Hello,

We sell science kits for children from eight up. We would like a new one: a solar-powered toy robot that stands behind an empty drinks can and drums on it with two sticks. The child builds it by hand, with no tools, screws or liquid glue. We plan 100,000 kits a year. They are made under contract and may move between makers, so bought-in parts should be common sizes.

The can is the child's own: 330 ml, 66 mm across and 115 mm long, lying on its side. It must lift out without taking anything apart. The only power is the solar panel that our range already uses: 35.5 x 30 mm, with two leads, giving 1.5 V and 75 mA in full sun, or 0.11 W. We want no battery. In full sun we expect at least 5 beats a second from the two sticks together.

The child should be able to change the rhythm, choose a soft or a hard beat, and aim the panel at a sun anywhere from overhead down to 40° above the horizon. Whatever is set must stay set.

The robot will live on a dry indoor windowsill. With its can and everything else in place it must fit within 130 mm wide, 220 mm deep and 200 mm high, wherever the panel is turned. The robot without the can should weigh no more than 80 g, so that a fall from the sill does no harm. It must meet EN 71-1.

The drummer is one of several models built from the same box, and one of the others takes a belt from the same driven shaft. The drive must therefore come off as a whole, by hand, and pieces may carry extra holes or features for the other models.

Kind regards,
Product manager, science kits

# The design

Sizes run from the body's middle plane (x), backward from the chest's face (y) and up along the body (z).

**What the sun leaves for each beat**

1. **Motor.** The panel gives 1.5 V × 75 mA = 0.11 W. I choose a 6 × 14 mm coreless motor, which has no iron teeth to hold it back at starting. I assume 8,000 rpm at 0.04 mN m, or 0.034 W at the shaft, and 0.1 mN m stalled.

2. **Pegs that lift and let go.** A crank for each stick would give one beat a turn. Five beats a second would then need 150 rpm, a ratio of 53, and at 55 % efficiency only 0.04 × 53 × 0.55 = 1.2 mN m. It would also fix the rhythm. Instead each end of a cross shaft carries a wheel with six removable pegs. A peg presses down a stick's tail and slips off, and the stick drops. Pulling pegs out changes the rhythm.

3. **Ratio.** Spur stages of 3.8 × 3.8 × 3.8 × 4.3 give 236 to 1.
   - Speed: 8,000 / 236 = 34 rpm, and twelve pegs give 6.8 beats a second.
   - Torque: 0.04 × 236 × 0.55 = 5 mN m running. The same sum gives 13 stalled; I count on 12.
   - Need: I estimate 2 mN m on average for the hard beat, and 4 just before a stick drops.
   - A worm would save wheels, but at an overall 25 % it leaves 2.4 mN m.

**Reaching a can that nothing holds**

4. **Can on the floor.** Clamps at the can's ends would have only (130 − 115) / 2 = 7.5 mm a side, and the can must lift out. It lies loose between the robot's knees and a separate chock. The shoulder axis stands 75 mm above the floor, and 47.5 mm sticks land on the can's crown.

5. **Lift.** The pegs run on a 12 mm radius, 30.2 mm from the shoulder axis. A 3.2 mm peg comes within 16.6 mm of that axis and the tail ends at 18.6, so they overlap by 2 mm. This lifts the stick 21° and its tip about 17 mm.

6. **Soft and hard beat.** A size 17 rubber band at 0.3 N runs round two hand-set levers and crosses above the sticks. Tipping a lever forward 17° lowers the band by nearly 4 mm, so it bends further over the rising stick. With the lever level, the band is barely touched. A spring tongue clicks past a ridge between two stops. The band can turn a lever with at most 2 × 0.3 N × 14 mm = 8 mN m, against an estimated 27 from the detent.

7. **Stance.** The drive hangs behind the body, so the heels reach back to y = 52 and the toes forward to −7. The body leans back 4° on these four points. The toes span 112 mm, inside the width limit.

**A gearbox 26 mm wide**

8. **An idler beside the motor.** Meshing directly with the first wheel, the motor would sit 9.6 mm from the gear shaft. The third gear's tips reach 7.85 mm, which leaves 1.75 mm for a motor of 3 mm radius. A 13-tooth idler moves the motor out to 11.5 mm and clears it by 0.65, without changing the ratio.

9. **Gears.** Module 0.4 in acetal, which runs dry on the steel shafts and, in the idler, on a moulded ABS pin. The three compound gears are identical. Stalled, the output gear's tooth carries 12 / 8.6 = 1.4 N, or 1.4 / (1.8 × 0.4) = 1.9 MPa before the form factor.

10. **Wheel shaft.** A 2.5 mm steel hexagon carries torque on its flats. Two acetal spacers turn with it, place the output gear and serve as 4.8 mm journals in the ABS walls, with 0.2 mm of end float each way.

**Coming apart by hand**

11. **Drive latch.** The gearbox's lower front bar hangs in two rigid hooks. The gearbox then swings up 14°, until its upper bar lies under a jaw of the torso and two leaves catch behind it. A leaf bends 0.65 mm over 17.2 mm: 1.5 × 1.7 × 0.65 / 17.2² = 0.6 % strain. Pressed to its stop, 0.7 mm at 10.1 mm from the root, it takes 1.5 × 1.7 × 0.7 / 10.1² = 1.7 %. Repeated release must be tested, and the stop raised if the leaf whitens. Pressing two thumb tabs down frees the whole drive.

12. **Push fits.** Plain interference would vary too much with moulding tolerance. Most pins carry four fine crush ribs, 0.2 mm over size and 1.7 mm long, or 1.0 mm on the pegs, which are changed often. Snap arms and loops hold the larger shells.

13. **Panel.** It sits above the head on a cranked bracket with a friction clip at each end. The bracket swings 91° and the panel tilts 73°. Taking 8 g for panel, holder and bracket at up to 59 mm, the lower clip must hold 4.6 mN m; I estimate 10.

**Making 45 mouldings a kit**

At 4.5 million mouldings a year, injection moulding suits them all.
- **ABS, 37 pieces:** body, legs, gearbox halves, wheels, pegs, sticks, levers, panel mount and chock. It bears snapping, and walls of mostly 1.2 to 1.8 mm keep the weight down. Pieces need draft and a clear parting line. The torso, gearbox cover and straps need slides.
- **Acetal, 8 pieces:** gears and spacers. Gates stay off the faces that run.
- **Steel C45:** two 1.5 mm gear shafts and the hexagon, cut from drawn stock, tumbled to take off sharp edges, and nickel plated.
- **Foam tape:** two die-cut strips under the panel.
- **Bought:** motor, panel, two spring terminals, 15 mm self-adhesive eyes and the rubber band.

The right wheel is a pulley with a hooked-on flange, which serves the belt-driven model.

**Leads**

The panel's green lead goes to the upper spring terminal and the white one to the lower. They run along the bracket with a slack loop for its swing. Red and black leads run inside to the motor, through a slit in its tube. Shading the panel is the switch.

**Order of building**

1. Press the pinion on the motor. Press the output gear on the hexagon and slide on both spacers.
2. Into the gearbox body put the motor, terminals, gear shafts, output shaft, gears 3, 2 and 1, and the idler. Join the motor's leads to the terminals.
3. Close the cover; add straps, wheels, bracket and panel.
4. Join torso, back plate, eyes, legs, bases and feet.
5. Hang the drive in and swing it up until it clicks.
6. Add sticks, pegs, levers and band; connect the panel's leads.
7. Lay down the can and set the chock.

For service, the drive unlatches whole, and pegs pull out with the wheels in place.

**Check against the brief**

| Target | Verdict |
|---|---|
| 5 beats a second | 6.8 calculated; to be tested with the real motor |
| Panel's 1.5 V, 0.11 W; no battery | No battery: met, the panel is the only source. Running on its 75 mA is not shown until the motor's winding is confirmed |
| Rhythm, soft and hard beat | Provided; beat strength to be tested |
| Sun from overhead to 40° | Met: the face turns from 17° forward to 56° back, down to a sun at 34° |
| Settings stay | To be tested, the clips also after weeks in a warm sun, where ABS creeps and grips less |
| 130 mm wide | Met: 116.4 over the chock |
| 220 mm deep | Met: about 185 with the panel fully back |
| 200 mm high | Met: at most 96.5 + 37.7 + 44.6 = 179 |
| 80 g | 66 g estimated; to be weighed |
| Can lifts out | Met: it lies loose; set the chock aside and draw the can forward |
| Built by hand, no tools | Not yet met: gearbox cover, output gear, legs, bases and back plate push on too hard; a wheel needs an estimated 28 N; the rest to be tested |
| Drive comes off whole | Latch provided; release by hand to be tested |
| Belt drive for another model | Met by the pulley on the driven shaft, with a groove 2.1 mm deep |
| Common bought parts | Common sizes; the motor's winding must be confirmed |
| EN 71-1 | To be tested |

**Wheels for a child's hands**

Three crush ribs in its hexagon socket hold each wheel on the shaft. If they gripped along the whole socket, 4.8 mm, a wheel would need an estimated 80 N to push on, which is much for a child of eight. They therefore stand only in the last 1.7 mm: 80 × 1.7 / 4.8 = 28 N. That leaves 3 × 1.7 = 5.1 mm of rib in a wheel against 4 × 1.0 = 4 mm on a peg, so the peg should let go first. Before release, tests must show that children of that age can push the wheels on and that a wheel stays on when a peg is pulled.

Other pieces are still too stiff. The 80 N over 3 × 4.8 = 14.4 mm of rib is 5.6 N a millimetre. At that rate:
- Each leg, each base and the back plate, with 2 × 4 × 1.7 = 13.6 mm, need about 76 N.
- The output gear, with 6 × 2.9 = 17.4 mm, needs 97 N.
- The gearbox cover, with 4 × 4 × 1.7 = 27.2 mm, needs 151 N if its four spigots enter together.

Before release, their ribs must be shortened too, and tried by children in the same way. The drawing still has the longer ribs on these pieces.

**Weak spots still open**
- Running torque exceeds the hard beat's peak by only a quarter, so thin cloud may stall it. The soft beat is the remedy. The hard beat's torque must be measured before release; if it is higher than estimated, a weaker band or a shorter tail must lower it.
- The contact ratio at the motor is about 1.2, and about 1.1 with all play taken up.
- The gearbox is open above and below, so dust can enter. If a trial with household dust stalls the gears, both openings need covers, which aren't in the model yet.

design.py (build123d, millimetres) builds the pieces and their assembly, and ends with product, the parts list, where each made piece names the folder of its shop programs. Its other words: bodies: what moves as one, the first standing still; joins: how the copies of a body hold; joints: a tree, each at 0 in the pose drawn; flexible: thin and springy; stops: copies that meet at the end of a range; couples: gears, screws, belts and cables; followers: pushed along until they touch; cables: drawn only; order: each copy with the way it comes from, and how far; show: about six seconds of the product at work; beside: lies by the product; prop: only held or worked on; slings: cloth or cord fast to two bodies; bends: pressed aside as the other moves; in_place: wound, tied or threaded where it sits; yearly: how many are made in a year; spec: the ratings, loads, sizes and flows of such a product; turn: leaves its place by turning; drives: what moves each axis; tools: tool points with their payload. Part 1 of 2:

FILE: design.py
"""Solar drummer: a push-together toy robot that beats a drinks can with two sticks.

X runs across the shoulders, Y backward and Z up along the body, which leans back on its heels.
Every moving axis is parallel to X, so most outlines are (y, z) pairs.
"""
from math import acos, asin, atan2, copysign, cos, degrees, hypot, pi, radians, sin, tan

from build123d import *


# ---- Moulding and fits
DRAFT = 0.8
WALL = 1.5
TIGHT = 0.06  # plain seats, on the diameter
CRUSH, RIB_D = 0.2, 0.7  # push fits grip by crush ribs, this much too large on the diameter
FINE_RIB_D, RIB_L = 0.3, 1.7  # what a child pushes together has finer and shorter ribs
GATE_R, GATE_DIMPLE = 4.5, (2.0, 0.5)  # the large gears' gates lie sunk in their webs, off the faces that run
PLAY = 0.22  # running fits, on the diameter
SNAP_ROOM = 0.15  # past a square barb, when the pieces are seated
LEAD = 0.3  # lead-in on pins and sockets
SEAT = 3.0  # long sockets are parallel for this length and drafted beyond it

# ---- Stance and axes (y, z)
LEAN = 4
FLOOR = 1.0  # height of the floor under the chest's face
SHOULDER = (5.5, 77.0)
AXLE = (34.8, 84.2)
PANEL_HINGE = (31.8, 128.8)
PANEL_TILT, PANEL_SWING = 21, 73
BRACKET_SWING = (-56, 35)  # from its heel on the gearbox's rear wall to its beam on the strap
LEVER_TILT = 17  # from level (weak beat) to the stop (strong beat)
STICK_REST = 11.8  # below level, on the can
STICK_LIFT = 31.8  # until it meets the lever's tongue; the pegs lift it 21
PULLEY_TURN = 10  # the right front peg, below level
WHEEL_LAG = 14  # the left pegs follow the right ones

# ---- Torso; heights from the shoulder axis
TORSO_DEPTH = 16.0
CHEST_X, CHEST_BOTTOM, CHEST_TOP = 15.0, -27.0, 2.0
HEAD_X, HEAD_TOP = 9.0, 22.0
SHOULDER_X, SHOULDER_TOP, SHOULDER_STEP, SOCKET_D = 22.1, 6.3, 0.35, 7.4
EAR_X, EAR_TOP, EAR_YS = (2.1, 8.4), 28.4, (0.0, 5.9)
EAR_HOLE, EAR_PIN_D = (5.4, 23.6), 2.6
EYE_AT = (9.0, 18.8)
NOSE_Z, NAVEL_Z, BACK_PIN_D = 9.2, -15.0, 3.4
LATCH_Z, LATCH_TRAVEL = (8.5, 13.1), 0.7  # the thumb tabs, and how far they are pressed down
HIP_PINS, HIP_PIN_D, HIP_PIN_L = ((13.2, -24.4), (4.2, -19.2)), 3.0, 4.4
BACK_Y, BACK_T, BACK_GAP = 14.4, 1.4, 0.3
SNAPS = ((HEAD_X, 18.0), (CHEST_X, -10.4))  # the back plate's snap arms, behind the eyes and the legs
SNAP_W, SNAP_BARB, SNAP_WINDOW = 3.0, 0.5, (2.6, 5.0)
LEAF_X, LEAF_T, LEAF_FRONT, LEAF_ROOT, LEAF_SLIT, LEAF_BARB = (3.8, 7.2), 1.7, 2.0, 5.0, 1.2, 0.65  # the latch's two leaves
CRADLE_X, CRADLE_R, CRADLE_LIP = (2.6, 6.6), 3.4, 0.6  # the hooks for the lower bar end this far under its centre
HANG_TILT = 14  # the gearbox is hung in leaning back so far, and then swung up
EYE_D, MOUNT_D, MOUNT_T, PUPIL_D = 15.0, 15.0, 1.6, 9.0

# ---- Legs, bases and feet
LEG_X, LEG_WALL, BASE_TOP = 21.5, 1.3, 11.2
LEG_SIDE = ((0, 62, 1.6), (0, 35, 8), (-6.2, 24, 5), (-6.8, 15.5, 4), (-3.5, BASE_TOP, 2), (19, BASE_TOP, 2), (22.4, 25, 6), (17, 62, 1.6))
LEG_TAB = (-0.2, 13.0, 60.0, 73.1)
LEG_HOLES = ((13.7, 34.2, 4.8), (-1.4, 16.6, 4.0), (13.4, 17.6, 4.0))
ANKLE_X, ANKLE_YS, ANKLE_D, ANKLE_L = 18.2, (1.5, 14.5), 3.4, 5.0
BASE_BOX, BASE_BOTTOM = (4.0, 33.8, -4.6, 19.6), 3.4
POST_AT, POST_D, POST_TOP = (30.6, 13.6), 5.2, 28.6
RIGGER, RIGGER_Z = (2.2, 12.2), (5.7, 11.8)
HEEL_X, HEEL_Z, HEEL_END, HEEL_NOTCHES = (39.2, 45.6), (4.3, 7.8), 52.0, (21.5, 33.0)
TOE_X, TOE_Y, TOE_SOLE, TOE_SEAM = (35.3, 56.0), (-7.0, -0.6), 41.2, 3.0
FOOT_PIN, FOOT_PIN_D, FOOT_PIN_L = (42.4, 7.2), 3.0, 4.0

# ---- Gearbox; places from the wheel shaft, alike above and below it
BOX_IN, BOX_OUT = 10.7, 12.5
BAR_D, BAR_SEAT_D, SPIGOT_D, SPIGOT_L = 4.5, 4.6, 2.4, 3.3
FRONT_BAR, REAR_BAR = (-15.0, 9.8), (23.3, 17.6)
FRONT_SEAM, LUG_X = -2.6, 3.0
DECK = (-11.5, -7.6, 10.5, 12.1)
BRIDGE = (13.6, 16.4, 14.8, 16.4)
FRONT_WALL = (-10.4, -9.1, -11.0, 11.0)
REAR_WALL = (19.0, 20.5, -12.2, 12.2)
BOX_SIDE = ((FRONT_BAR[0], 12.0), (-7.6, 12.1), (-4.3, 16.7), (14.2, 16.4), (22.4, 19.6), (24.6, 15.8), (REAR_WALL[1], 13.8))
STRAP_X, STRAP_SEAT, STRAP_HOLE_D, STRAP_PIN_L = 2.0, 20.1, 1.9, 2.4
STRAP_HOLES = (-12.5, -9.5, 12.6, 16.9)  # the second and the last take pins
STRAP_SIDE = ((-16, DECK[3]), (-3, DECK[3]), (0, 12.7), (9, 15.7), (9.6, 17.9), (15, STRAP_SEAT), (19, STRAP_SEAT), (19, 23.3, 0.4), (15.5, 23.3, 2), (-7.7, 15.6, 2), (-16, 15.6, 0.4))
LUG_BOTTOM, LUG_TOP = 17.9, 23.5
LOOP_L, LOOP_T, LOOP_Z, TOOTH_H, TOOTH_Z = 9.6, 1.4, (1.8, 3.3), 0.65, 1.5  # each half has a loop that snaps over a tooth of the other
TERMINAL_Z, TERMINAL_D, TERMINAL_L, TERMINAL_NECK = 8.2, 5.0, 10.0, 3.6

# ---- Gears, 236 to 1; contact ratios are 1.2 and 1.4, and over 1.1 with all play taken up
MODULE, BACKLASH, SHIFT, TIP_RELIEF = 0.4, 0.08, 0.35, 0.015
PINION_TEETH, IDLER_TEETH, WHEEL_TEETH, OUTPUT_TEETH = 10, 13, 38, 43
PINION_ADDENDUM, WHEEL_ADDENDUM = 0.52, 0.25
GEAR_HUB, GEAR_FACE, PINION_FACE, GEAR_FLOAT, GEAR_PLAY = 0.3, 1.8, 3.0, 0.1, 0.1
GEAR_LENGTH = GEAR_HUB + GEAR_FACE + PINION_FACE
GEAR_XS = tuple(-9.7 + k * (GEAR_LENGTH + GEAR_FLOAT) / 2 for k in range(3))
GEAR_SHAFT_D, GEAR_SHAFT_L, GEAR_SHAFT_X, GEAR_BOSS_D = 1.5, 16.0, -11.4, 3.1
GEAR_BORE = GEAR_SHAFT_D + GEAR_PLAY
AXLE_AF, AXLE_L, AXLE_HOLE, AXLE_FLOAT = 2.5, 37.0, 3.4, 0.2
OUTPUT_L, SPACER_D, SPACER_L, SPACER_PLAY, BEARING_X = 3.4, 4.8, 9.6, 0.15, 9.9
THRUST_X = OUTPUT_L / 2 + SPACER_L + AXLE_FLOAT
IDLER_COLLAR, IDLER_L, IDLER_X = 0.8, 3.0, GEAR_FLOAT - BOX_IN
MOTOR_D, MOTOR_L, MOTOR_SHAFT_D, MOTOR_SHAFT_L, MOTOR_PINION_L = 6.0, 14.0, 0.8, 2.8, 2.0
MOTOR_TUBE_D, MOTOR_TUBE_X, MOTOR_ROOM, LEAD_SLIT = 8.3, -1.9, 0.3, 80
NOSE_CRADLE = (125, 328)  # round the motor's nose, clear of the first gear and the idler
STAGE, IDLER_STAGE = (MODULE * (count + WHEEL_TEETH) / 2 for count in (PINION_TEETH, IDLER_TEETH))
PINION_GAP, MOTOR_GAP, MOTOR_BEARING = 4.84, 11.5, -95
UPPER_GAP = 11.9  # the second gear's pinion passes the output gear's tips by 0.5

# ---- Peg wheels; x from the middle of the shaft
WHEEL_D, LEFT_WHEEL_D, HUB_D, HUB_X, WEB_X, RIM_X = 34.0, 31.6, 6.4, BOX_OUT + 0.7, (20.0, 21.2), (18.6, 25.0)
PEGS, PEG_CIRCLE, BOSS_D, BOSS_X = 6, 12.0, 5.6, 24.5
PEG_D, PEG_L, PEG_SEAT, PEG_HEAD_D, PEG_HEAD_L = 3.2, 13.0, 3.5, 5.1, 3.5
PEG_PIN_D = 2.9  # the peg's ribbed end lies within the outline of its stem
PEG_GRIP = 1.0  # short ribs, since pegs are changed with the wheels on their shaft
PULLEY_SEAM, FLANGE_SEAM = 23.7, 19.5
DRUM_R, DOG_R, DOG_W, DOG_ANGLES = 14.9, (12.6, 13.6), 3.2, (30, 150, 270)
HOOK_X, HOOK = 23.45, 0.5  # the flange's three dogs hook over the pulley's step

# ---- Sticks and band levers; outlines from the shoulder axis
PIVOT_D, JOURNAL_D, PIVOT_END = 3.6, 3.9, 15.6
PIVOT_GRIP = 1.5  # length of the ribs on the lever's pin
STICK_X, STICK_L, STICK_H, STICK_HUB_X = (22.3, 25.3), 47.5, 5.6, 29.0
STICK_HOLES = ((-43.6, 2.2), (-33.6, 2.9))
TAIL_X, TAIL_L, TAIL_H = (25.7, 28.7), 18.6, 4.0
LEVER_X, LEVER_WALL = (30.2, 34.6), 1.2
LEVER_KINK, LEVER_Z = 2.4, (-7.5, 5.4)
RIGHT_FLARE, LEFT_FLARE = 19, 29
RIGHT_TAIL, LEFT_TAIL = (15.6, -8.4, 4.8), (18.5, -6.0, 6.6)  # length, bottom and top
LEFT_STEP = (11.5, 7.0)  # where the raised part of the left tail ends
TUBE_Z, TUBE_D, TUBE_END = 6.25, 4.5, 20.6
TONGUE_R, TONGUE_SPREAD, TONGUE_DRAFT = (4.3, 5.75), 11, 2.6  # the lever's spring tongue, between its two stops
NIB_R, DETENT, DETENT_X = 3.9, 0.3, 14.6  # the tongue's nib clicks over a ridge on the socket
GROOVE_Y, GROOVE_Z, GROOVE_X = (-13.3, -11.5), (-6.1, 4.4), 34.1
LEVER_RIB = (-15.4, GROOVE_Y[0], -7.9, 5.7)
LEVER_NOSE = ((-25.0, -5.2, 1.6), (-14.5, -5.9), (-14.5, 3.8), (-25.0, 3.1, 1.6))
LEVER_STUD = (32.4, -7.7)
BAND_T, BAND_W = 1.0, 1.5  # stretched by a ninth, to 0.3 N

# ---- Panel holder; origin midway between its two barrels
BARREL_Y, BARREL_D, RING_D, RING_T, RING_XS = 20.9, 4.1, 5.5, 1.2, (-7.8, -2.6, 2.6, 7.8)
HOLDER_X, HOLDER_Y, HOLDER_Z, HOLDER_CORNER = 23.2, 19.4, (-3.5, 4.1), 2.2
LEDGE_Z, RIDGE_Z, OPENING_X, OPENING_Y = (-2.0, -0.6), 1.8, 6.6, 17.4
END_BAR_TOP, SKIRT_NOTCH, TOOTH_X, WING_NUBS = (0.2, 1.1), (10.8, 17.2), (9.4, 10.6), (-15.4, 0, 15.4)
STIRRUP_Y, STIRRUP_Z = -10.8, (-11.6, -8.4)
PANEL, PANEL_Y, PANEL_EDGE, PANEL_CROWN, CELL_W = (35.5, 30.0), 1.3, 1.3, 2.2, 10.6
TAPE, TAPE_R, TAPE_X = (5.0, 29.0, 1.5), 0.5, 14.0
PAD_XS, PAD_Y = (-4.6, -2.2), 6.0  # solder pads
BRACKET_X, CLIP_WALL = 1.98, 1.55
FOOT_X, BEAM_FOOT = (-7.6, -3.15), 9.5  # the bracket's lower clip, beside the lug
CLIP_GRIP, CLIP_CATCH, CLIP_SLIT = 0.24, 0.65, 1.2  # a clip's bore and its mouth, under the bar that it grips, and the slit between its jaws
CLIP_MOUTH, CLIP_JAW = 148, (13.5, 1.8, 8.9)  # way of the mouth; length of the slit, its width and the clip's at the root
FOOT_MOUTH, FOOT_JAW = 273, (7.9, 3.0, 7.7)
CLIP_LIPS, FOOT_LIPS = ((5, 116), (5, 204)), ((5, 235), (6.1, 299.5))  # where each mouth flares to, as radius and angle

# ---- Can and chock, on the floor
CAN_D, CAN_L, CAN_WALL, CAN_AT = 66.0, 115.2, 0.2, (1.4, -37.2)
WRAP_X, WRAP_T = (-41.0, 50.6), 0.15
CHOCK_AT = (1.5, -64.6)
CHOCK_X, CHOCK_T, CHOCK_H, CLAW_Z = 58.2, 4.4, 5.3, -11.3
CHOCK_PIN_Z, CHOCK_PIN_D = 3.0, 3.0
STRUT_X, STRUT_TOE = 2.2, (-18.8, 2.0)

PLANES = {"x": Plane.YZ, "y": Plane.XZ, "z": Plane.XY}
WAYS = {"x": Vector(1, 0, 0), "y": Vector(0, 1, 0), "z": Vector(0, 0, 1)}
SIDES = (1, -1)


def polar(r, angle, origin=(0, 0)):
    return origin[0] + r * cos(radians(angle)), origin[1] + r * sin(radians(angle))


def bearing(a, b):
    return degrees(atan2(b[1] - a[1], b[0] - a[0]))


def corner_angle(a, b, opposite):
    return degrees(acos((a * a + b * b - opposite * opposite) / (2 * a * b)))


REAR_SHAFT = (MODULE * (PINION_TEETH + OUTPUT_TEETH) / 2, 0.0)
UPPER_SHAFT = polar(UPPER_GAP, corner_angle(UPPER_GAP, REAR_SHAFT[0], STAGE))
MOTOR_AT = polar(MOTOR_GAP, MOTOR_BEARING, REAR_SHAFT)
IDLER_AT = polar(IDLER_STAGE, MOTOR_BEARING + corner_angle(IDLER_STAGE, MOTOR_GAP, PINION_GAP), REAR_SHAFT)
BAR_Y = AXLE[0] + FRONT_BAR[0]
BAR_ZS = tuple(AXLE[1] - SHOULDER[1] + side * FRONT_BAR[1] for side in SIDES)
LEAF_CATCH = BAR_Y + BAR_D / 2 + SNAP_ROOM
LEAF_TIP = LEAF_CATCH + 1.8
FRONT_PEG = polar(PEG_CIRCLE, 180 + PULLEY_TURN, (AXLE[0] - SHOULDER[0], AXLE[1] - SHOULDER[1]))
RIGHT_STICK = bearing((0, 0), FRONT_PEG) - degrees(asin((TAIL_H + PEG_D + 0.08) / 2 / hypot(*FRONT_PEG)))
BRACKET_HINGE = (PANEL_HINGE[0] - AXLE[0] - REAR_BAR[0], PANEL_HINGE[1] - AXLE[1] - REAR_BAR[1])
CHOCK_TILT = degrees(atan2(STRUT_TOE[1] - CLAW_Z, -STRUT_TOE[0]))


# ---- Sketches and features

def outline(*corners):
    """A polygon; a third number rounds that corner."""
    with BuildSketch() as sketch:
        Polygon(*[c[:2] for c in corners], align=None)
        for c in corners:
            if len(c) > 2 and c[2]:
                fillet(sketch.vertices().sort_by_distance((c[0], c[1], 0))[0], c[2])
    return sketch.sketch


def rect(u0, u1, v0, v1, r=0):
    return outline((u0, v0, r), (u1, v0, r), (u1, v1, r), (u0, v1, r))


def disc(u, v, d):
    with BuildSketch() as sketch:
        with Locations((u, v)):
            Circle(d / 2)
    return sketch.sketch


def taper(a, a_d, b, b_d):
    """Two circles and what lies between their tangents."""
    line, spread = bearing(a, b), degrees(acos((a_d - b_d) / 2 / hypot(b[0] - a[0], b[1] - a[1])))
    with BuildSketch() as sketch:
        with BuildLine():
            for at, d, angles in ((a, a_d, (spread, 180, -spread)), (b, b_d, (spread, 0, -spread))):
                ThreePointArc(*[polar(d / 2, line + angle, at) for angle in angles])
            for side in SIDES:
                Line(polar(a_d / 2, line + side * spread, a), polar(b_d / 2, line + side * spread, b))
        make_face()
    return sketch.sketch


def hexagon(across_flats, turn=0):
    with BuildSketch() as sketch:
        RegularPolygon(across_flats / 2, 6, major_radius=False, rotation=turn)
    return sketch.sketch


def shaft_socket(turn=0, ribs=6, rib_d=RIB_D):
    """Takes the 2.5 mm hexagon bar: the flats carry the torque, and crush ribs on them hold it."""
    with BuildSketch() as sketch:
        add(hexagon(AXLE_AF + 0.06, turn))
        with PolarLocations((AXLE_AF - CRUSH + rib_d) / 2, ribs, start_angle=30 + turn):
            Circle(rib_d / 2, mode=Mode.SUBTRACT)
    return sketch.sketch


def sector(r0, r1, start, end):
    with BuildSketch() as sketch:
        with BuildLine():
            for r in (r0, r1):
                ThreePointArc(polar(r, start), polar(r, (start + end) / 2), polar(r, end))
            for angle in (start, end):
                Line(polar(r0, angle), polar(r1, angle))
        make_face()
    return sketch.sketch


def inset(sketch, by):
    return Face(sketch.face().outer_wire().offset_2d(-by, kind=Kind.INTERSECTION))


def flipped(corners, u=1, v=1):
    return [(u * c[0], v * c[1], *c[2:]) for c in corners]


def both_sides(corners):
    """The whole outline from its right half."""
    return [*corners, *flipped(corners[::-1], u=-1)]


def prism(sketch, axis, start, end, draft=0, edge=0, lead=0):
    """The sketch drawn along an axis. It narrows by the draft; edge rounds and lead chamfers its far end."""
    way = WAYS[axis] * (1 if end > start else -1)
    face = Pos(WAYS[axis] * start) * PLANES[axis].location * sketch.face()
    solid = Solid.extrude(face, way * abs(end - start))
    if draft:
        flanks = [f for f in solid.faces() if abs(f.normal_at().dot(way)) < 0.5]
        solid = solid.draft(flanks, Plane(WAYS[axis] * start, z_dir=way), draft)
    rim = max(solid.faces(), key=lambda f: f.center().dot(way)).outer_wire().edges()
    if edge:
        solid = solid.fillet(edge, rim)
    return solid.chamfer(lead, None, rim) if lead else solid


def pad(sketch, axis, start, end, draft=DRAFT, **rim):
    add(prism(sketch, axis, start, end, draft, **rim))


def pocket(sketch, axis, start, end, draft=DRAFT, **rim):
    add(prism(sketch, axis, start, end, draft, **rim), mode=Mode.SUBTRACT)


def trim(sketch, axis, start, end):
    add(prism(sketch, axis, start, end), mode=Mode.INTERSECT)


def crush_ribs(at, d, axis, start, end, rib_d):
    for angle in range(0, 360, 90):
        pad(disc(*polar((d + CRUSH - rib_d) / 2, angle, at), rib_d), axis, start, end, draft=0, lead=min(0.2, rib_d / 3))


def pin(at, d, axis, start, end, grip=None, rib_d=FINE_RIB_D):
    """A push pin for a socket of diameter d: a drafted core, and crush ribs as far as grip."""
    pad(disc(*at, d - 0.04), axis, start, end, 0.6, lead=LEAD)
    crush_ribs(at, d, axis, start, start + copysign(RIB_L, end - start) if grip is None else grip, rib_d)


def socket(at, d, axis, start, end, lead=0.2, knee=None):
    """A parallel hole with a lead-in at its start, drafted from the knee on."""
    pocket(disc(*at, d), axis, start, end if knee is None else knee, draft=0)
    if knee is not None:
        pocket(disc(*at, d), axis, knee, end)
    pocket(disc(*at, d + 2 * lead), axis, start, start + (lead if end > start else -lead), draft=45)


def turned(*corners, axis=Axis.X, mode=Mode.ADD):
    """A body of revolution from its half section in the XY plane."""
    revolve(outline(*corners).face(), axis, mode=mode)


def teeth(count, shift, addendum, relief=0):
    """Involute teeth of 20 degrees, the first on the sketch's u axis; relief eases each flank at its tip."""
    angle = radians(20)
    pitch = MODULE * count / 2
    base, root, tip = pitch * cos(angle), pitch - MODULE * (1.35 - shift), pitch + addendum
    thickness = MODULE * (pi / 2 + 2 * shift * tan(angle)) - BACKLASH / 2

    def half(r):
        roll = acos(min(base / r, 1))
        return degrees(thickness / (2 * pitch) + tan(angle) - angle - tan(roll) + roll - relief / tip * ((r - base) / (tip - base)) ** 6)

    radii = [base + (tip - base) * (k / 4) ** 1.5 for k in range(5)]
    with BuildSketch() as sketch:
        with BuildLine():
            for k in range(count):
                at, step = 360 * k / count, 360 / count
                for side in SIDES:
                    flank = [polar(r, at + side * half(r)) for r in radii]
                    Line(polar(root, at + side * half(base)), flank[0])
                    ThreePointArc(*flank[:3])
                    ThreePointArc(*flank[2:])
                Line(polar(tip, at - half(tip)), polar(tip, at + half(tip)))
                Line(polar(root, at + half(base)), polar(root, at + step - half(base)))
        make_face()
    return sketch.sketch


def pinion_teeth(count=PINION_TEETH):
    return teeth(count, SHIFT, PINION_ADDENDUM)


def wheel_teeth(count):
    return teeth(count, -SHIFT, WHEEL_ADDENDUM, TIP_RELIEF)


def mirrored(piece):
    with BuildPart() as other:
        add(piece)
        mirror(about=Plane.YZ, mode=Mode.REPLACE)
    return other.part


# ---- Torso and eyes

def detent_tooth(crest, root):
    """A blunt tooth at the radius crest above a pivot; root is how much further out its foot lies."""
    return outline(*both_sides([(0.15, crest), (0.15 + abs(root) * tan(radians(40)), crest + root)]))


def torso_inside():
    return outline(*both_sides([(CHEST_X - WALL, CHEST_BOTTOM + WALL), (CHEST_X - WALL, CHEST_TOP - WALL), (HEAD_X - WALL, CHEST_TOP - WALL), (HEAD_X - WALL, HEAD_TOP - WALL)]))


def torso_rooms():
    """What is cored from behind: the hollow, the way between the jaws, and the gaps between the ears."""
    gap = both_sides([(EAR_X[0], HEAD_TOP), (EAR_X[0], EAR_TOP - 1.6), (EAR_X[0] + 0.5, EAR_TOP - 0.6), (EAR_X[0] + 1.8, EAR_TOP + 0.1), (EAR_X[0] + 1.8, EAR_TOP + 1)])
    return [prism(torso_inside(), "y", TORSO_DEPTH, WALL, DRAFT),
            prism(rect(WALL - HEAD_X, HEAD_X - WALL, 0, HEAD_TOP + 1), "y", TORSO_DEPTH, BAR_Y + 5),
            prism(outline(*gap), "y", TORSO_DEPTH, -1),
            prism(rect(-EAR_X[0], EAR_X[0], CHEST_BOTTOM - 4, CHEST_BOTTOM), "y", TORSO_DEPTH, -1)]


def make_torso():
    pivot, bar_z, seat, shoulder = (SHOULDER[0], 0), BAR_ZS[0], BAR_D / 2 + 0.03, SHOULDER_TOP - SHOULDER_STEP
    with BuildPart() as torso:
        # chest, head and the plate of the shoulders
        pad(outline((0, CHEST_BOTTOM), (TORSO_DEPTH, CHEST_BOTTOM), (TORSO_DEPTH, CHEST_TOP), (2.2, CHEST_TOP), (2.2, SHOULDER_TOP), (0, SHOULDER_TOP, 1.4)), "x", 0, CHEST_X, 0.6)
        pad(outline((0, 0), (TORSO_DEPTH, 0), (TORSO_DEPTH, LATCH_Z[1] + 0.45), (BAR_Y - 0.1, LATCH_Z[1] + 0.45, 0.4), (BAR_Y - 0.1, bar_z), (BAR_Y + 2.4, bar_z),
                    (BAR_Y + 2.4, HEAD_TOP, 0.8), (0, HEAD_TOP)), "x", 0, HEAD_X, 0.6)
        pad(outline((SHOULDER_STEP, -1.2), (pivot[0], -1.2), pivot, (1.6, 4), (1.6, shoulder), (SHOULDER_STEP, shoulder, 1.0)), "x", HEAD_X - 1, SHOULDER_X, 0.6)
        # shoulder socket, with the lever's stops (the strong beat in front, the weak beat behind) and the detent's ridge between them
        pad(disc(*pivot, SOCKET_D + 0.1), "x", HEAD_X - 1, SHOULDER_X, 0.6)
        for angles in ((90 + LEVER_TILT + TONGUE_SPREAD, 148), (40, 90 - TONGUE_SPREAD)):
            pad(Pos(*pivot) * sector(PIVOT_D / 2 + 1, TONGUE_R[1] - 0.1, *angles), "x", HEAD_X - 1, TUBE_END - 0.3, 0.6)
        pad(Pos(*pivot) * Rot(0, 0, LEVER_TILT / 2) * detent_tooth(NIB_R + DETENT, -0.7), "x", HEAD_X - 1, DETENT_X, 0)
        socket(pivot, PIVOT_D, "x", SHOULDER_X, PIVOT_END, knee=SHOULDER_X - SEAT)
        # ears above, tabs below, and the rib on the chest
        for y in EAR_YS:
            pad(rect(y, y + WALL, HEAD_TOP - 1, EAR_TOP), "x", 0, EAR_X[1], 0.6)
        pocket(rect(EAR_X[1] - 2.4, HEAD_X, EAR_TOP - 2.4, EAR_TOP + 1) - disc(EAR_X[1] - 2.41, EAR_TOP - 2.46, 4.8), "y", -1, TORSO_DEPTH, 0)
        pad(rect(0, WALL, CHEST_BOTTOM - 2.4, CHEST_BOTTOM + 1), "x", 0, EAR_X[1], 0.6)
        pad(rect(-1.2, 0.5, -6.0, 1.0), "x", 0, 1.5, 0)
        # a guard before the latch's thumb tab, and the notch whose floor stops that tab
        pad(rect(10.3, 11.6, LATCH_Z[0] + 0.3, LATCH_Z[1] + 0.9, 0.3), "x", HEAD_X - 1, HEAD_X + 3, 0.6)
        pocket(rect(BACK_Y - 0.2, TORSO_DEPTH + 1, LATCH_Z[0] - LATCH_TRAVEL, LATCH_Z[1] + 0.2), "x", HEAD_X + 1, HEAD_X - WALL - 1, 0)
        # an open seat for the gearbox's upper bar, under a rigid jaw
        pocket(disc(BAR_Y, bar_z, 2 * seat), "x", HEAD_X + 1, HEAD_X - WALL - 1, 0)
        pocket(outline((BAR_Y, bar_z - 1), (BAR_Y + 3, bar_z - 1), (BAR_Y + 3, bar_z + seat + 0.7), (BAR_Y + 1.5, bar_z + seat), (BAR_Y, bar_z + seat)), "x", HEAD_X + 1, HEAD_X - WALL - 1, 0)
        # windows for the back plate's snap arms
        for x, z in SNAPS:
            pocket(rect(*SNAP_WINDOW, z - SNAP_W / 2 - 0.2, z + SNAP_W / 2 + 0.2), "x", x + 1, x - WALL - 1, 0)
        for at in HIP_PINS:
            pin(at, HIP_PIN_D, "x", CHEST_X - 1, CHEST_X + HIP_PIN_L, grip=CHEST_X + RIB_L)
        mirror(about=Plane.YZ)
        pocket(rect(-1.3, 0, -5.0, 0.0), "x", -1.6, -0.2, 0)
        add(torso_rooms(), mode=Mode.SUBTRACT)
        # two tubes take the back plate's pins; the upper one shows as the nose
        for z, floor in ((NOSE_Z, -1), (NAVEL_Z, WALL + 0.4)):
            pad(disc(0, z, BACK_PIN_D + 2.4), "y", WALL - 0.2, BACK_Y)
            socket((0, z), BACK_PIN_D, "y", BACK_Y, floor, knee=BACK_Y - SEAT)
        for side in SIDES:
            pocket(disc(side * EAR_HOLE[0], EAR_HOLE[1], EAR_PIN_D), "y", -1, TORSO_DEPTH, 0)
    return torso.part


def leaf_plan():
    """The spine and one leaf of the latch, from above."""
    (x0, x1), spine = LEAF_X, LEAF_X[0] - LEAF_SLIT
    return outline((0, LEAF_FRONT), (x1 - 0.2, LEAF_FRONT), (x1, BACK_Y + BACK_T / 2), (x1 - 0.1, LEAF_TIP), (x0 + 0.2, LEAF_TIP), (x0, LEAF_ROOT),
                   (spine + 0.1, LEAF_ROOT), (spine, BACK_Y), (0, BACK_Y))


def make_back_plate():
    """Closes the torso and locks the gearbox to it: two rigid hooks take the lower bar, and two leaves latch behind the upper one.
    Pressing the thumb tabs down opens the latch. All but the tabs is."""
    middle, back, seat = BACK_Y + BACK_T / 2, BACK_Y + BACK_T, BAR_D / 2 + 0.01
    top, low = BAR_ZS[0] - BAR_D / 2, BAR_ZS[1]
    leaf = outline((LEAF_FRONT, top - LEAF_T - 0.05), (middle, top - LEAF_T - 0.2), (LEAF_TIP, top - LEAF_T), (LEAF_TIP, top - 0.3),
                   (LEAF_CATCH + 0.4, top + LEAF_BARB), (LEAF_CATCH, top + LEAF_BARB), (LEAF_CATCH, top), (LEAF_FRONT, top - 0.2))
    hook = outline((middle, low - CRADLE_R - 1), polar(CRADLE_R, 282, (BAR_Y, low)), (BAR_Y, low - CRADLE_LIP), (middle, low - CRADLE_LIP))
    hook += Pos(BAR_Y, low) * sector(1, CRADLE_R, 270, 360 - degrees(asin(CRADLE_LIP / seat)))
    with BuildPart() as plate:
        pad(inset(torso_inside(), BACK_GAP), "y", BACK_Y, back, 0)
        # a ribbed spine reaches forward into the head, and the leaf comes back from its end, through a notch, with the thumb tab under it
        pocket(rect(LEAF_X[0] - LEAF_SLIT, HEAD_X, LATCH_Z[0] - LEAF_SLIT, top + LEAF_BARB + 0.4), "y", BACK_Y, back, 0)
        add(prism(leaf, "x", 0, HEAD_X) & prism(leaf_plan(), "z", 0, HEAD_TOP))
        pad(rect(-0.7, 0.7, top - 1, top + 3), "y", BACK_Y, LEAF_FRONT + 0.5, 0.6)
        pad(rect(LEAF_X[0] + 0.2, HEAD_X + 3, *LATCH_Z, 0.4), "y", BACK_Y, back, 0)
        # hook and stop for the lower bar; the window before the hook lets it out of the mould
        add(prism(hook, "x", *CRADLE_X) & prism(rect(*CRADLE_X, low - 6, low), "y", middle, BAR_Y + CRADLE_R + 1, 0.6))
        pad(rect(*CRADLE_X, low - CRADLE_LIP, low + 1), "y", middle, BAR_Y - seat, 0)
        pocket(disc(BAR_Y, low, 2 * seat) + outline((BACK_Y, low - seat - 0.06), (BAR_Y, low - seat), (BAR_Y, low - CRADLE_LIP), (BACK_Y, low - CRADLE_LIP)), "x", *CRADLE_X, 0)
        # snap arms
        for x, z in SNAPS:
            edge, ledge, nose = x - WALL - BACK_GAP, SNAP_WINDOW[1] - SNAP_ROOM, SNAP_WINDOW[0] + 0.3
            barb = edge + 0.15 + SNAP_BARB
            arm = outline((edge, BACK_Y), (edge + 0.1, ledge), (barb, ledge), (barb, ledge - 0.3), (edge - 0.1, nose), (edge - 1.05, nose), (edge - BACK_T, BACK_Y))
            add(prism(arm, "z", z - SNAP_W, z + SNAP_W) & prism(rect(0, x, z - SNAP_W / 2, z + SNAP_W / 2), "y", BACK_Y, nose, 0.6))
        split(bisect_by=Plane.YZ)
        mirror(about=Plane.YZ)
        for z in (NOSE_Z, NAVEL_Z):
            pin((0, z), BACK_PIN_D, "y", BACK_Y, BACK_Y - 5)
    return plate.part


def make_eye_mount():
    with BuildPart() as mount:
        pad(disc(0, 0, MOUNT_D), "y", 0, -MOUNT_T, 0, edge=0.3)
        pin((0, hypot(EYE_AT[0] - EAR_HOLE[0], EAR_HOLE[1] - EYE_AT[1])), EAR_PIN_D, "y", 0, EAR_YS[1] + WALL)
    return mount.part


def make_eye_back():
    with BuildPart() as back:
        pad(disc(0, 0, EYE_D), "y", 0, -0.9, 0, edge=0.2)
    return back.part


def make_eye_pupil():
    with BuildPart() as pupil:
        pad(disc(0, -2.0, PUPIL_D), "y", -0.9, -1.3, 0)
    return pupil.part


def make_eye_dome():
    with BuildPart() as dome:
        for skin, mode in ((0, Mode.ADD), (0.25, Mode.SUBTRACT)):
            with BuildSketch():
                with BuildLine():
                    r, top = EYE_D / 2 - 0.5 - skin, -4.2 + skin
                    Polyline((0, top), (0, -0.9), (r, -0.9), (r, -1.7))
                    Spline((r, -1.7), (0.7 * r, top + 0.7), (0, top), tangents=((0, -1), (-1, 0)))
                make_face()
            revolve(axis=Axis.Y, mode=mode)
    return dome.part


# ---- Legs, bases and feet

def make_right_leg():
    floor = LEG_X - LEG_WALL
    hips = [(y, z + SHOULDER[1]) for y, z in HIP_PINS]
    with BuildPart() as leg:
        pad(outline(*LEG_SIDE), "x", CHEST_X, LEG_X, edge=0.5)
        pad(rect(*LEG_TAB, 1.4), "x", CHEST_X, CHEST_X + 3.3, edge=0.5)
        pocket(inset(outline(*LEG_SIDE), LEG_WALL), "x", CHEST_X, floor)
        pocket(rect(LEG_TAB[0] + LEG_WALL, LEG_TAB[1] - LEG_WALL, LEG_SIDE[0][1], LEG_TAB[3] - LEG_WALL), "x", CHEST_X, CHEST_X + 2, 0)
        # sockets for the torso's pins, each tied to the rim
        for (y, z), rib, end in zip(hips, (4.0, -3.6), (LEG_X + 1, floor)):
            pad(disc(y, z, HIP_PIN_D + 2.4), "x", floor + 0.1, CHEST_X)
            pad(rect(*sorted((y, y + rib)), z - 1.6, z + 1.6), "x", floor + 0.1, CHEST_X)
            socket((y, z), HIP_PIN_D, "x", CHEST_X, end)
        # holes that serve the kit's other builds
        for y, z, d in LEG_HOLES:
            pad(disc(y, z, d + 2), "x", floor + 0.1, floor - 2.5, 0)
            pocket(disc(y, z, d), "x", floor - 3, LEG_X + 1)
        pocket(rect(14.6, 17.8, 26.2, 29.6), "x", floor - 1, LEG_X + 1, 0)
        for y in ANKLE_YS:
            pin((ANKLE_X, y), ANKLE_D, "z", BASE_TOP + 0.6, BASE_TOP - ANKLE_L, grip=BASE_TOP - RIB_L)
    return leg.part


def make_left_leg():
    return mirrored(make_right_leg())


def make_right_base():
    x0, x1, y0, y1 = BASE_BOX
    step = (LEG_X + 0.6, x1 - 0.15, RIGGER[0] - 0.6, POST_AT[1] + 3.2)
    rigger = (x1 - 1, HEEL_X[1], *RIGGER)
    with BuildPart() as base:
        pad(rect(*BASE_BOX, 1.5), "z", BASE_BOTTOM, BASE_TOP, edge=0.5)
        pad(rect(*step, 0.8), "z", BASE_TOP - 1, BASE_TOP + 2.4, edge=0.4)
        pad(rect(*rigger, 0.8), "z", *RIGGER_Z, edge=0.4)
        pocket(rect(x0 + WALL, x1 - WALL, y0 + WALL, y1 - WALL), "z", BASE_BOTTOM, BASE_TOP - WALL)
        pocket(rect(step[0] + WALL, x1 - WALL - 0.2, step[2] + WALL, step[3] - WALL) - disc(*POST_AT, POST_D + 0.6), "z", BASE_TOP - 2, BASE_TOP + 1, 0)
        pocket(rect(x1, FOOT_PIN[0] - 2.8, RIGGER[0] + WALL, RIGGER[1] - WALL), "z", RIGGER_Z[0], RIGGER_Z[1] - WALL)
        pocket(rect(HEEL_X[0] + 0.6, HEEL_X[0] + 1.6, RIGGER[0] - 1, RIGGER[1] + 1), "z", RIGGER_Z[1] + 1, RIGGER_Z[1] - 0.5, 0)
        # hollow post, for the kit's other builds
        pad(disc(*POST_AT, POST_D), "z", BASE_TOP + 2, POST_TOP, 0.6)
        pocket(disc(*POST_AT, 3.1), "z", POST_TOP, BASE_TOP, 0.6)
        for y in ANKLE_YS:
            pad(disc(ANKLE_X, y, ANKLE_D + 2.4), "z", BASE_TOP - 1, BASE_TOP - ANKLE_L)
            socket((ANKLE_X, y), ANKLE_D, "z", BASE_TOP, BASE_TOP - SEAT - 0.4)
            pocket(disc(ANKLE_X, y, ANKLE_D + 0.2), "z", BASE_TOP - ANKLE_L, BASE_TOP - SEAT - 0.4)
        socket(FOOT_PIN, FOOT_PIN_D, "z", RIGGER_Z[0], RIGGER_Z[0] + FOOT_PIN_L + 0.4, knee=RIGGER_Z[0] + SEAT)
    return base.part


def make_left_base():
    return mirrored(make_right_base())


def make_right_foot():
    (x0, x1), (z0, z1), sole = HEEL_X, HEEL_Z, TOE_SOLE
    with BuildPart() as foot:
        # toe: a wedge, cored from below
        pad(rect(TOE_X[0], sole + 1, TOE_Y[0] + 0.1, TOE_Y[1] - 0.1, 0.4), "z", z0, z1 + 0.3)
        for end in (z1 + 0.3, 0):
            pad(rect(sole, TOE_X[1], *TOE_Y, 0.4), "z", TOE_SEAM, end)
        pocket(outline((x1 - 2, z1 + 0.3), (TOE_X[1] + 0.5, 3.4), (TOE_X[1] + 0.5, z1 + 1), (x1 - 2, z1 + 1)), "y", TOE_Y[0] - 1, TOE_Y[1] + 1, 0)
        add(prism(rect(sole + WALL, TOE_X[1] - WALL, TOE_Y[0] + WALL, TOE_Y[1] - WALL), "z", 0, z1, DRAFT)
            & prism(outline((sole, 0), (TOE_X[1], 0), (TOE_X[1], 2), (x1 - 2, z1 - 1.3), (sole, z1 - 1.3)), "y", *TOE_Y), mode=Mode.SUBTRACT)
        pocket(disc(TOE_X[0] + 3.2, sum(TOE_Y) / 2, 3.2), "z", z1 + 1, z0 - 1)
        # heel: a long bevelled bar with two notches, and a seat under the base
        pad(outline((x0, TOE_Y[1] - 1), (x1, TOE_Y[1] - 1), (x1, 42), (x1 - 1.2, HEEL_END), (x0 + 1.2, HEEL_END), (x0, 42)), "z", z0, z1, lead=1.0)
        for y in HEEL_NOTCHES:
            pocket(rect(x1 - 3, x1 + 1, y - 0.7, y + 0.7), "z", z1 + 0.1, z0 - 0.1)
        pocket(rect(x0 - 1, x1 + 1, RIGGER[0] - 0.05, RIGGER[1] + 0.05), "z", RIGGER_Z[0], z1 + 1, 0)
        pin(FOOT_PIN, FOOT_PIN_D, "z", RIGGER_Z[0], RIGGER_Z[0] + FOOT_PIN_L)
        # both soles lie on the floor
        split(bisect_by=Plane((0, 0, FLOOR), z_dir=(0, -sin(radians(LEAN)), cos(radians(LEAN)))))
    return foot.part


def make_left_foot():
    return mirrored(make_right_foot())


# ---- Gearbox

def above_and_below(y, z):
    return [(y, side * z) for side in SIDES]


def front_bar(up):
    """The upper bar has a square corner behind, for the latch."""
    (y, z), r = FRONT_BAR, BAR_D / 2 + 0.03
    return disc(y, -z, 2 * r) if up < 0 else disc(y, z, 2 * r) + rect(y, y + r, z - r, z)


def box_catch(side):
    """The catch whose loop belongs to that side's half: the face of the end wall that it lies on, the way out from it, its seam and its ledge."""
    face, out, seam = (REAR_WALL[1], 1, LUG_X) if side > 0 else (FRONT_WALL[0], -1, FRONT_SEAM)
    return face, out, seam, seam - side * LOOP_L


def gearbox_wall(side):
    """One side wall with its post, and the end walls, bars, decks and bridges that reach from it to the seams."""
    inner, outer = side * BOX_IN, side * BOX_OUT
    wall = outline(*BOX_SIDE, *flipped(BOX_SIDE[::-1], v=-1))
    for at in (*above_and_below(*FRONT_BAR), *above_and_below(*REAR_BAR)):
        wall += disc(*at, BAR_D + 0.1)
    pad(wall, "x", inner, outer, 0)
    pad(rect(FRONT_BAR[0] - 2.3, FRONT_BAR[0] + 2.3, -11.6, 11.6, 1.6), "x", inner, outer + side * 0.6, 0, edge=1.2)
    pad(rect(FRONT_BAR[0] - 2.3, FRONT_BAR[0] + 2.3, -FRONT_BAR[1], FRONT_BAR[1]), "x", inner, side * (HEAD_X + 0.15), 0, edge=0.9)
    pocket(rect(FRONT_BAR[0] + 2.5, FRONT_WALL[0], -7.6, 7.6), "x", inner - side, outer + side, 0)
    pocket(rect(*FRONT_WALL[:2], -7.6, 7.6), "x", outer - side * 0.7, outer + side, 0)
    pad(rect(*FRONT_WALL), "x", inner, FRONT_SEAM, 0.6)
    pocket(outline((-3.2, 10.2), (-0.2, 10.2), (-1.7, 13.4)), "x", inner - side, outer + side, 0)
    for up in SIDES:
        pad(front_bar(up), "x", inner, FRONT_SEAM, 0.6)
        pad(rect(*DECK[:2], up * DECK[2], up * DECK[3]), "x", inner, FRONT_SEAM, 0.6)
        pad(disc(REAR_BAR[0], up * REAR_BAR[1], BAR_D + 0.06), "x", inner, LUG_X, 0.6)
        pad(rect(*BRIDGE[:2], up * BRIDGE[2], up * BRIDGE[3]), "x", inner, side * LUG_X, 0.6)
    pad(rect(*REAR_WALL), "x", inner, LUG_X, 0.6)
    for at in above_and_below(LUG_X, TERMINAL_Z):
        pocket(disc(*at, TERMINAL_NECK + 0.2), "y", REAR_WALL[0] - 0.5, REAR_WALL[1] + 0.1, 0)
    # bearing for a spacer of the wheel shaft; its floor takes the end thrust, and the hexagon passes clear
    pad(disc(0, 0, SPACER_D + 2.4), "x", inner, side * BEARING_X, 0)
    socket((0, 0), SPACER_D + SPACER_PLAY, "x", side * BEARING_X, side * THRUST_X, LEAD)
    socket((0, 0), AXLE_HOLE, "x", side * THRUST_X, outer + side)
    # this half's loop, and the tooth for the other half's
    face, out, seam, ledge = box_catch(side)
    pad(rect(face - out * 0.5, face + out * 0.5, -LOOP_Z[1], LOOP_Z[1]), "x", inner, seam, 0.55)
    pad(rect(face, face + out * LOOP_T, -LOOP_Z[1], LOOP_Z[1]), "x", inner, ledge - side * 1.6, 0.55, lead=LEAD)
    pocket(rect(face, face + out * (LOOP_T + 0.3), -LOOP_Z[0], LOOP_Z[0]), "x", inner, ledge - side * SNAP_ROOM, 0.55)
    face, out, seam, ledge = box_catch(-side)
    root, land, crest = (face + out * height for height in (-0.5, 0.04, TOOTH_H))
    tooth = outline((inner, root), (inner, face), (ledge, land), (ledge, crest), (ledge - side * 0.4, crest), (ledge - side * 2.6, root))
    pad(tooth, "z", -TOOTH_Z, TOOTH_Z, 0)


def gear_seat(at, wall, face, floor):
    """A post that holds one end of a gear shaft, and that the gears run against."""
    pad(disc(*at, GEAR_BOSS_D), "x", face, wall, -0.6)
    socket(at, GEAR_SHAFT_D + 0.02, "x", face, floor)


def make_gearbox_body():
    """The right half, in which the whole train is built."""
    with BuildPart() as body:
        gearbox_wall(1)
        for bar, seam in ((FRONT_BAR, FRONT_SEAM), (REAR_BAR, LUG_X)):
            for at in above_and_below(*bar):
                socket(at, SPIGOT_D, "x", seam, BOX_IN - 0.5, 0.1, knee=seam + SEAT)
        for up in SIDES:
            pin((0, STRAP_HOLES[1]), STRAP_HOLE_D, "z", up * (DECK[3] - 0.5), up * (DECK[3] + STRAP_PIN_L))
        for at, gear_x in ((UPPER_SHAFT, GEAR_XS[1]), (REAR_SHAFT, GEAR_XS[2])):
            gear_seat(at, BOX_IN, gear_x + GEAR_LENGTH + GEAR_FLOAT, GEAR_SHAFT_X + GEAR_SHAFT_L + 0.05)
        # the idler's post and pin, grown together with the motor's tube
        post = IDLER_X + IDLER_L + GEAR_FLOAT
        pad(disc(*IDLER_AT, GEAR_BOSS_D), "x", post, BOX_IN, -0.6)
        pad(disc(*IDLER_AT, GEAR_SHAFT_D), "x", post, IDLER_X + 0.2, 0, lead=LEAD)
        # motor tube, with a shoulder, and a slit for the leads
        pad(disc(*MOTOR_AT, MOTOR_TUBE_D), "x", BOX_IN, MOTOR_TUBE_X, 0.6)
        pocket(disc(*MOTOR_AT, MOTOR_D - TIGHT), "x", MOTOR_L / 2 - SEAT, MOTOR_TUBE_X, -DRAFT)
        pocket(disc(*MOTOR_AT, MOTOR_D - TIGHT), "x", MOTOR_L / 2 - SEAT, MOTOR_L / 2, 0)
        pocket(disc(*MOTOR_AT, MOTOR_D + 0.6), "x", MOTOR_TUBE_X, MOTOR_TUBE_X + LEAD, 45)
        pocket(disc(*MOTOR_AT, MOTOR_D - 1.6), "x", MOTOR_L / 2, BOX_IN)
        pocket(Pos(*MOTOR_AT) * Rot(0, 0, LEAD_SLIT) * rect(0, 5, -1.0, 1.0), "x", MOTOR_TUBE_X - 0.5, BOX_IN, 0.6)
    return body.part


def lug_underside():
    return [(BRIDGE[0], BRIDGE[2] + 0.1), (BRIDGE[1], BRIDGE[2] + 0.1), (BRIDGE[1] + 3, LUG_BOTTOM)]


def lug_side(up):
    """The centre lug: a ramp for the strap, and a knuckle over the rear bar."""
    ramp = [(9.9, 17.2), *lug_underside(), (REAR_BAR[0] - 0.4, LUG_BOTTOM), (REAR_BAR[0] - 0.4, LUG_TOP), (19.15, LUG_TOP, 0.8), (19.15, STRAP_SEAT), (15.1, STRAP_SEAT), (9.9, 17.9)]
    knuckle = disc(REAR_BAR[0] - 0.4, up * (LUG_TOP - 5.3), 10.6) & rect(REAR_BAR[0] - 0.4, REAR_BAR[0] + 6, up * LUG_BOTTOM, up * (LUG_TOP + 1))
    return outline(*flipped(ramp, v=up)) + knuckle


def make_gearbox_cover():
    """The left half, which carries the two centre lugs."""
    with BuildPart() as cover:
        gearbox_wall(-1)
        for up in SIDES:
            pad(lug_side(up), "x", -LUG_X, LUG_X)
            pin((0, STRAP_HOLES[3]), STRAP_HOLE_D, "z", up * (STRAP_SEAT - 0.5), up * (STRAP_SEAT + STRAP_PIN_L))
        # shoulder and seat for the panel bracket's clip
        pad(disc(*REAR_BAR, BAR_SEAT_D + 0.9), "x", -BOX_IN, FOOT_X[0] - 0.15)
        pad(disc(*REAR_BAR, BAR_SEAT_D), "x", FOOT_X[0] - 0.15, -LUG_X, 0)
        for bar, seam in ((FRONT_BAR, FRONT_SEAM), (REAR_BAR, LUG_X)):
            for at in above_and_below(*bar):
                pin(at, SPIGOT_D, "x", seam, seam + SPIGOT_L)
                pocket(disc(*at, SPIGOT_D), "x", -BOX_OUT - 1, seam - WALL, 0.6)
        for at, gear_x in ((UPPER_SHAFT, GEAR_XS[1]), (REAR_SHAFT, GEAR_XS[0])):
            gear_seat(at, -BOX_IN, gear_x - GEAR_FLOAT, GEAR_SHAFT_X - 0.05)
        # a cradle carries the motor's nose, and a ledge before the rim of its can keeps it in its tube; the shaft's end stands free
        pad(Pos(*MOTOR_AT) * sector(MOTOR_D / 2 - 0.05, MOTOR_D / 2 + 1.4, *NOSE_CRADLE), "x", -BOX_IN, 2.5 - MOTOR_L / 2)
        pad(Pos(*MOTOR_AT) * sector(MOTOR_D / 2 - 0.3, MOTOR_D / 2 + 0.5, NOSE_CRADLE[0] + 3, NOSE_CRADLE[1] - 3), "x", -BOX_IN, -MOTOR_L / 2 - MOTOR_ROOM, 0.6)
    return cover.part


def make_strap():
    with BuildPart() as strap:
        for side in SIDES:
            pad(outline(*STRAP_SIDE), "x", 0, side * STRAP_X, 0)
        for y in STRAP_HOLES:
            pocket(disc(0, y, STRAP_HOLE_D), "z", DECK[2], LUG_TOP + 1, 0)
    return strap.part


def make_spacer():
    """Turns with the hexagon: it reaches from the output gear to a wall, and its round end is the shaft's journal there."""
    with BuildPart() as spacer:
        for end in (0, SPACER_L):
            pad(disc(0, 0, SPACER_D + 0.08), "x", SPACER_L / 2, end, 0.55, lead=0.2)
        pocket(hexagon(AXLE_AF + 0.04), "x", 0, SPACER_L, 0)
        for end, depth in ((0, LEAD), (SPACER_L, SPACER_L - LEAD)):
            pocket(disc(0, 0, AXLE_AF + 0.6), "x", end, depth, 45)
    return spacer.part


def gate_dimple(face):
    pocket(disc(GATE_R, 0, GATE_DIMPLE[0]), "x", face, face + GATE_DIMPLE[1], 15)


def make_compound_gear():
    with BuildPart() as gear:
        pad(disc(0, 0, GEAR_BOSS_D), "x", GEAR_HUB, 0, 0)
        pad(wheel_teeth(WHEEL_TEETH), "x", GEAR_HUB, GEAR_HUB + GEAR_FACE, 0)
        pad(pinion_teeth(), "x", GEAR_HUB + GEAR_FACE, GEAR_LENGTH, 0)
        socket((0, 0), GEAR_BORE, "x", 0, GEAR_LENGTH)
        gate_dimple(GEAR_HUB)
    return gear.part


def make_output_gear():
    """Pressed to the middle of its shaft; the two spacers place it in the gearbox."""
    with BuildPart() as gear:
        pad(wheel_teeth(OUTPUT_TEETH), "x", 0, GEAR_FACE, 0)
        pad(disc(0, 0, 5.0), "x", GEAR_FACE, OUTPUT_L, 0, lead=LEAD)
        pocket(shaft_socket(), "x", 0, OUTPUT_L, 0)
        pocket(disc(0, 0, AXLE_AF + 0.8), "x", 0, 0.5, 45)
        gate_dimple(0)
    return gear.part


def make_idler():
    with BuildPart() as idler:
        pad(disc(0, 0, MODULE * IDLER_TEETH + 2 * PINION_ADDENDUM + 0.1), "x", 0, IDLER_COLLAR, 0)
        pad(pinion_teeth(IDLER_TEETH), "x", IDLER_COLLAR, IDLER_L, 0)
        socket((0, 0), GEAR_BORE, "x", IDLER_L, 0)
    return idler.part


def make_motor_pinion():
    with BuildPart() as pinion:
        pad(pinion_teeth(), "x", 0, MOTOR_PINION_L, 0)
        socket((0, 0), MOTOR_SHAFT_D - 0.02, "x", MOTOR_PINION_L, 0, 0.15)
    return pinion.part


def make_gear_shaft():
    with BuildPart() as shaft:
        pad(disc(0, 0, GEAR_SHAFT_D), "x", 0, GEAR_SHAFT_L, 0)
    return shaft.part

def make_wheel_shaft():
    with BuildPart() as shaft:
        pad(hexagon(AXLE_AF), "x", -AXLE_L / 2, AXLE_L / 2, 0)
    return shaft.part


def make_motor():
    """Coreless motor 6 x 14: can, and the two lead tags on its end cap."""
    with BuildPart() as motor:
        pad(disc(0, 0, MOTOR_D), "x", -MOTOR_L / 2, MOTOR_L / 2, 0, lead=0.2)
        pocket(disc(0, 0, MOTOR_SHAFT_D + 0.04), "x", -MOTOR_L / 2, MOTOR_L / 2 - 2, 0)
        for side in SIDES:
            pad(disc(side * 0.7, 0, 0.9), "x", MOTOR_L / 2, MOTOR_L / 2 + 0.3, 0)
    return motor.part


def make_motor_rotor():
    with BuildPart() as rotor:
        pad(disc(0, 0, MOTOR_SHAFT_D), "x", MOTOR_L / 2 - 2.05, -MOTOR_L / 2 - MOTOR_SHAFT_L, 0, lead=0.1)
    return rotor.part


def make_terminal():
    """A stepped spring terminal; the gearbox's rear wall lies in its neck."""
    r, neck, wall, end = TERMINAL_D / 2, TERMINAL_NECK / 2, REAR_WALL[1] - REAR_WALL[0], TERMINAL_L - 1.3
    with BuildPart() as terminal:
        turned((neck - 0.4, -1.3), (r, -1.3), (r, -0.1), (neck, -0.1), (neck, wall + 0.1), (r, wall + 0.1), (r, wall + 3), (1.5, wall + 4.2),
               (1.5, end), (1.1, end), (1.1, wall + 4), (neck - 0.4, wall + 2.8), axis=Axis.Y)
    return terminal.part


# ---- Peg wheels

def wheel_hub(turn):
    """Hub with its hexagon socket, on whose floor the shaft bottoms, six peg bosses and the split crank pin."""
    pad(disc(0, 0, HUB_D), "x", WEB_X[0] - 1.3, HUB_X)
    pad(disc(0, 0, HUB_D), "x", WEB_X[0] - 1.3, WEB_X[1] + 0.6, 0)
    pocket(disc(0, 0, 4.3), "x", WEB_X[1] + 1, AXLE_L / 2 + 1, 0)
    pocket(disc(0, 0, 1.6), "x", AXLE_L / 2, WEB_X[1], 0)
    knee = AXLE_L / 2 - RIB_L  # the ribs stand only at the socket's end, so that a child can push the wheel on
    pocket(hexagon(AXLE_AF + 0.06, turn), "x", HUB_X, knee, 0)
    pocket(shaft_socket(turn, 3, FINE_RIB_D), "x", knee, AXLE_L / 2, 0)
    pocket(disc(0, 0, AXLE_AF + 0.02), "x", knee, knee + 0.2, 45)
    pocket(disc(0, 0, AXLE_AF + 0.8), "x", HUB_X, HUB_X + 0.7, 45)
    for k in range(PEGS):
        at = polar(PEG_CIRCLE, 360 * k / PEGS)
        pad(disc(*at, BOSS_D), "x", WEB_X[1] - 0.2, BOSS_X)
        socket(at, PEG_PIN_D, "x", BOSS_X, BOSS_X - PEG_SEAT, knee=BOSS_X - SEAT)
    crank = polar(6.0, 7)
    pad(disc(*crank, 4.3), "x", WEB_X[1] - 0.2, RIM_X[1] + 2)
    pocket(disc(*crank, 2.3), "x", RIM_X[1] + 2, WEB_X[1])
    pocket(rect(crank[0] - 3, crank[0], crank[1] - 0.55, crank[1] + 0.55), "x", RIM_X[1] + 2, WEB_X[1] + 1)


def wheel_windows():
    return [sector(DOG_R[0] - 1.7, DOG_R[1] + 0.08, angle - 9.5, angle + 9.5) for angle in DOG_ANGLES]


def make_peg_pulley():
    """The outer half of the right wheel, which is also the kit's belt pulley."""
    r, (x0, x1) = WHEEL_D / 2, WEB_X
    with BuildPart() as pulley:
        turned((x0, 0), (x0, DRUM_R - 0.05), (22.4, DRUM_R), (PULLEY_SEAM, r), (RIM_X[1], r - 0.05, 0.6), (RIM_X[1], r - 1.5, 0.4), (23.6, r - 1.7), (23.3, DRUM_R - 1.1), (x1, DRUM_R - 1.2), (x1, 0))
        wheel_hub(0)
        pad(sector(8.2, 9.3, -50, -12), "x", x1 - 0.2, RIM_X[1] + 1.6)
        # a rib on each side of the flange's dogs
        for angle in DOG_ANGLES:
            for side in SIDES:
                pad(sector(DOG_R[0] + 0.4, DRUM_R - 0.4, angle + side * 9.7, angle + side * 13.7), "x", x1 - 0.2, PULLEY_SEAM - 0.4, 0)
                pad(sector(DOG_R[0] + 0.4, r - 1.2, angle + side * 9.7, angle + side * 13.7), "x", PULLEY_SEAM - 0.4, BOSS_X, 0)
        for window in wheel_windows():
            pocket(window, "x", x0 - 1, x1 + 1, 0)
        for angle in (90, 210, 330):
            pocket(sector(10.4, DRUM_R - 1.4, angle - 11, angle + 11), "x", x0 - 1, x1 + 1, 0)
    return pulley.part


def make_pulley_flange():
    r, x0, x1 = WHEEL_D / 2, RIM_X[0], WEB_X[0]
    with BuildPart() as flange:
        turned((x0, 0), (x0, r - 0.1, 0.4), (FLANGE_SEAM, r), (FLANGE_SEAM + 0.25, r - 0.02), (22.2, DRUM_R + 0.6), (22.2, DRUM_R + 0.1), (x1, DRUM_R + 0.05), (x1, 0))
        socket((0, 0), HUB_D + 0.1, "x", x1, x0)
        for angle in DOG_ANGLES:
            spread, (r0, r1) = degrees(DOG_W / 2 / DOG_R[1]), DOG_R
            pocket(sector(r1, r - 1.2, angle - 13, angle + 13), "x", x0 - 1, x1, 0)
            pocket(sector(r1, r + 1, angle - 13, angle + 13), "x", x1, RIM_X[1], 0)
            hook = outline((x1, r0 - 0.2), (x1, r1), (HOOK_X, r1), (HOOK_X, r1 + HOOK), (HOOK_X + 0.25, r1 + HOOK), (RIM_X[1] - 0.2, r1), (RIM_X[1] - 0.2, r0))
            revolve(hook.face().rotate(Axis.X, angle - spread), Axis.X, 2 * spread)
    return flange.part


def make_peg_wheel():
    """The left wheel, in one piece."""
    r, (x0, x1) = LEFT_WHEEL_D / 2, WEB_X
    with BuildPart() as wheel:
        turned((x0, 0), (x0, r - 1.5), (RIM_X[0], r - 1.4), (RIM_X[0], r - 0.05, 0.8), (x0 + 0.6, r), (BOSS_X - 0.3, r - 0.1, 0.6), (BOSS_X - 0.3, r - 1.4), (x1, r - 1.5), (x1, 0))
        wheel_hub(-WHEEL_LAG)
        for window in wheel_windows():
            pocket(window, "x", x0 - 1, x1 + 1, 0)
        for angle in (90, 210, 330):
            pad(sector(6.9, 8.0, angle - 28, angle + 14), "x", x1 - 0.2, RIM_X[1] + 0.6)
    return wheel.part


def make_peg():
    neck = PEG_L - PEG_HEAD_L
    with BuildPart() as peg:
        turned((PEG_SEAT, 0), (PEG_SEAT, PEG_D / 2 - 0.01), (neck, PEG_D / 2 + 0.05), (neck, PEG_HEAD_D / 2, 0.6), (PEG_L, PEG_HEAD_D / 2 - 0.04, 0.4), (PEG_L, 0))
        pin((0, 0), PEG_PIN_D, "x", PEG_SEAT, 0, grip=PEG_SEAT - PEG_GRIP)
        pocket(disc(0, 0, 2.7), "x", PEG_L, neck + 1, 0)
    return peg.part
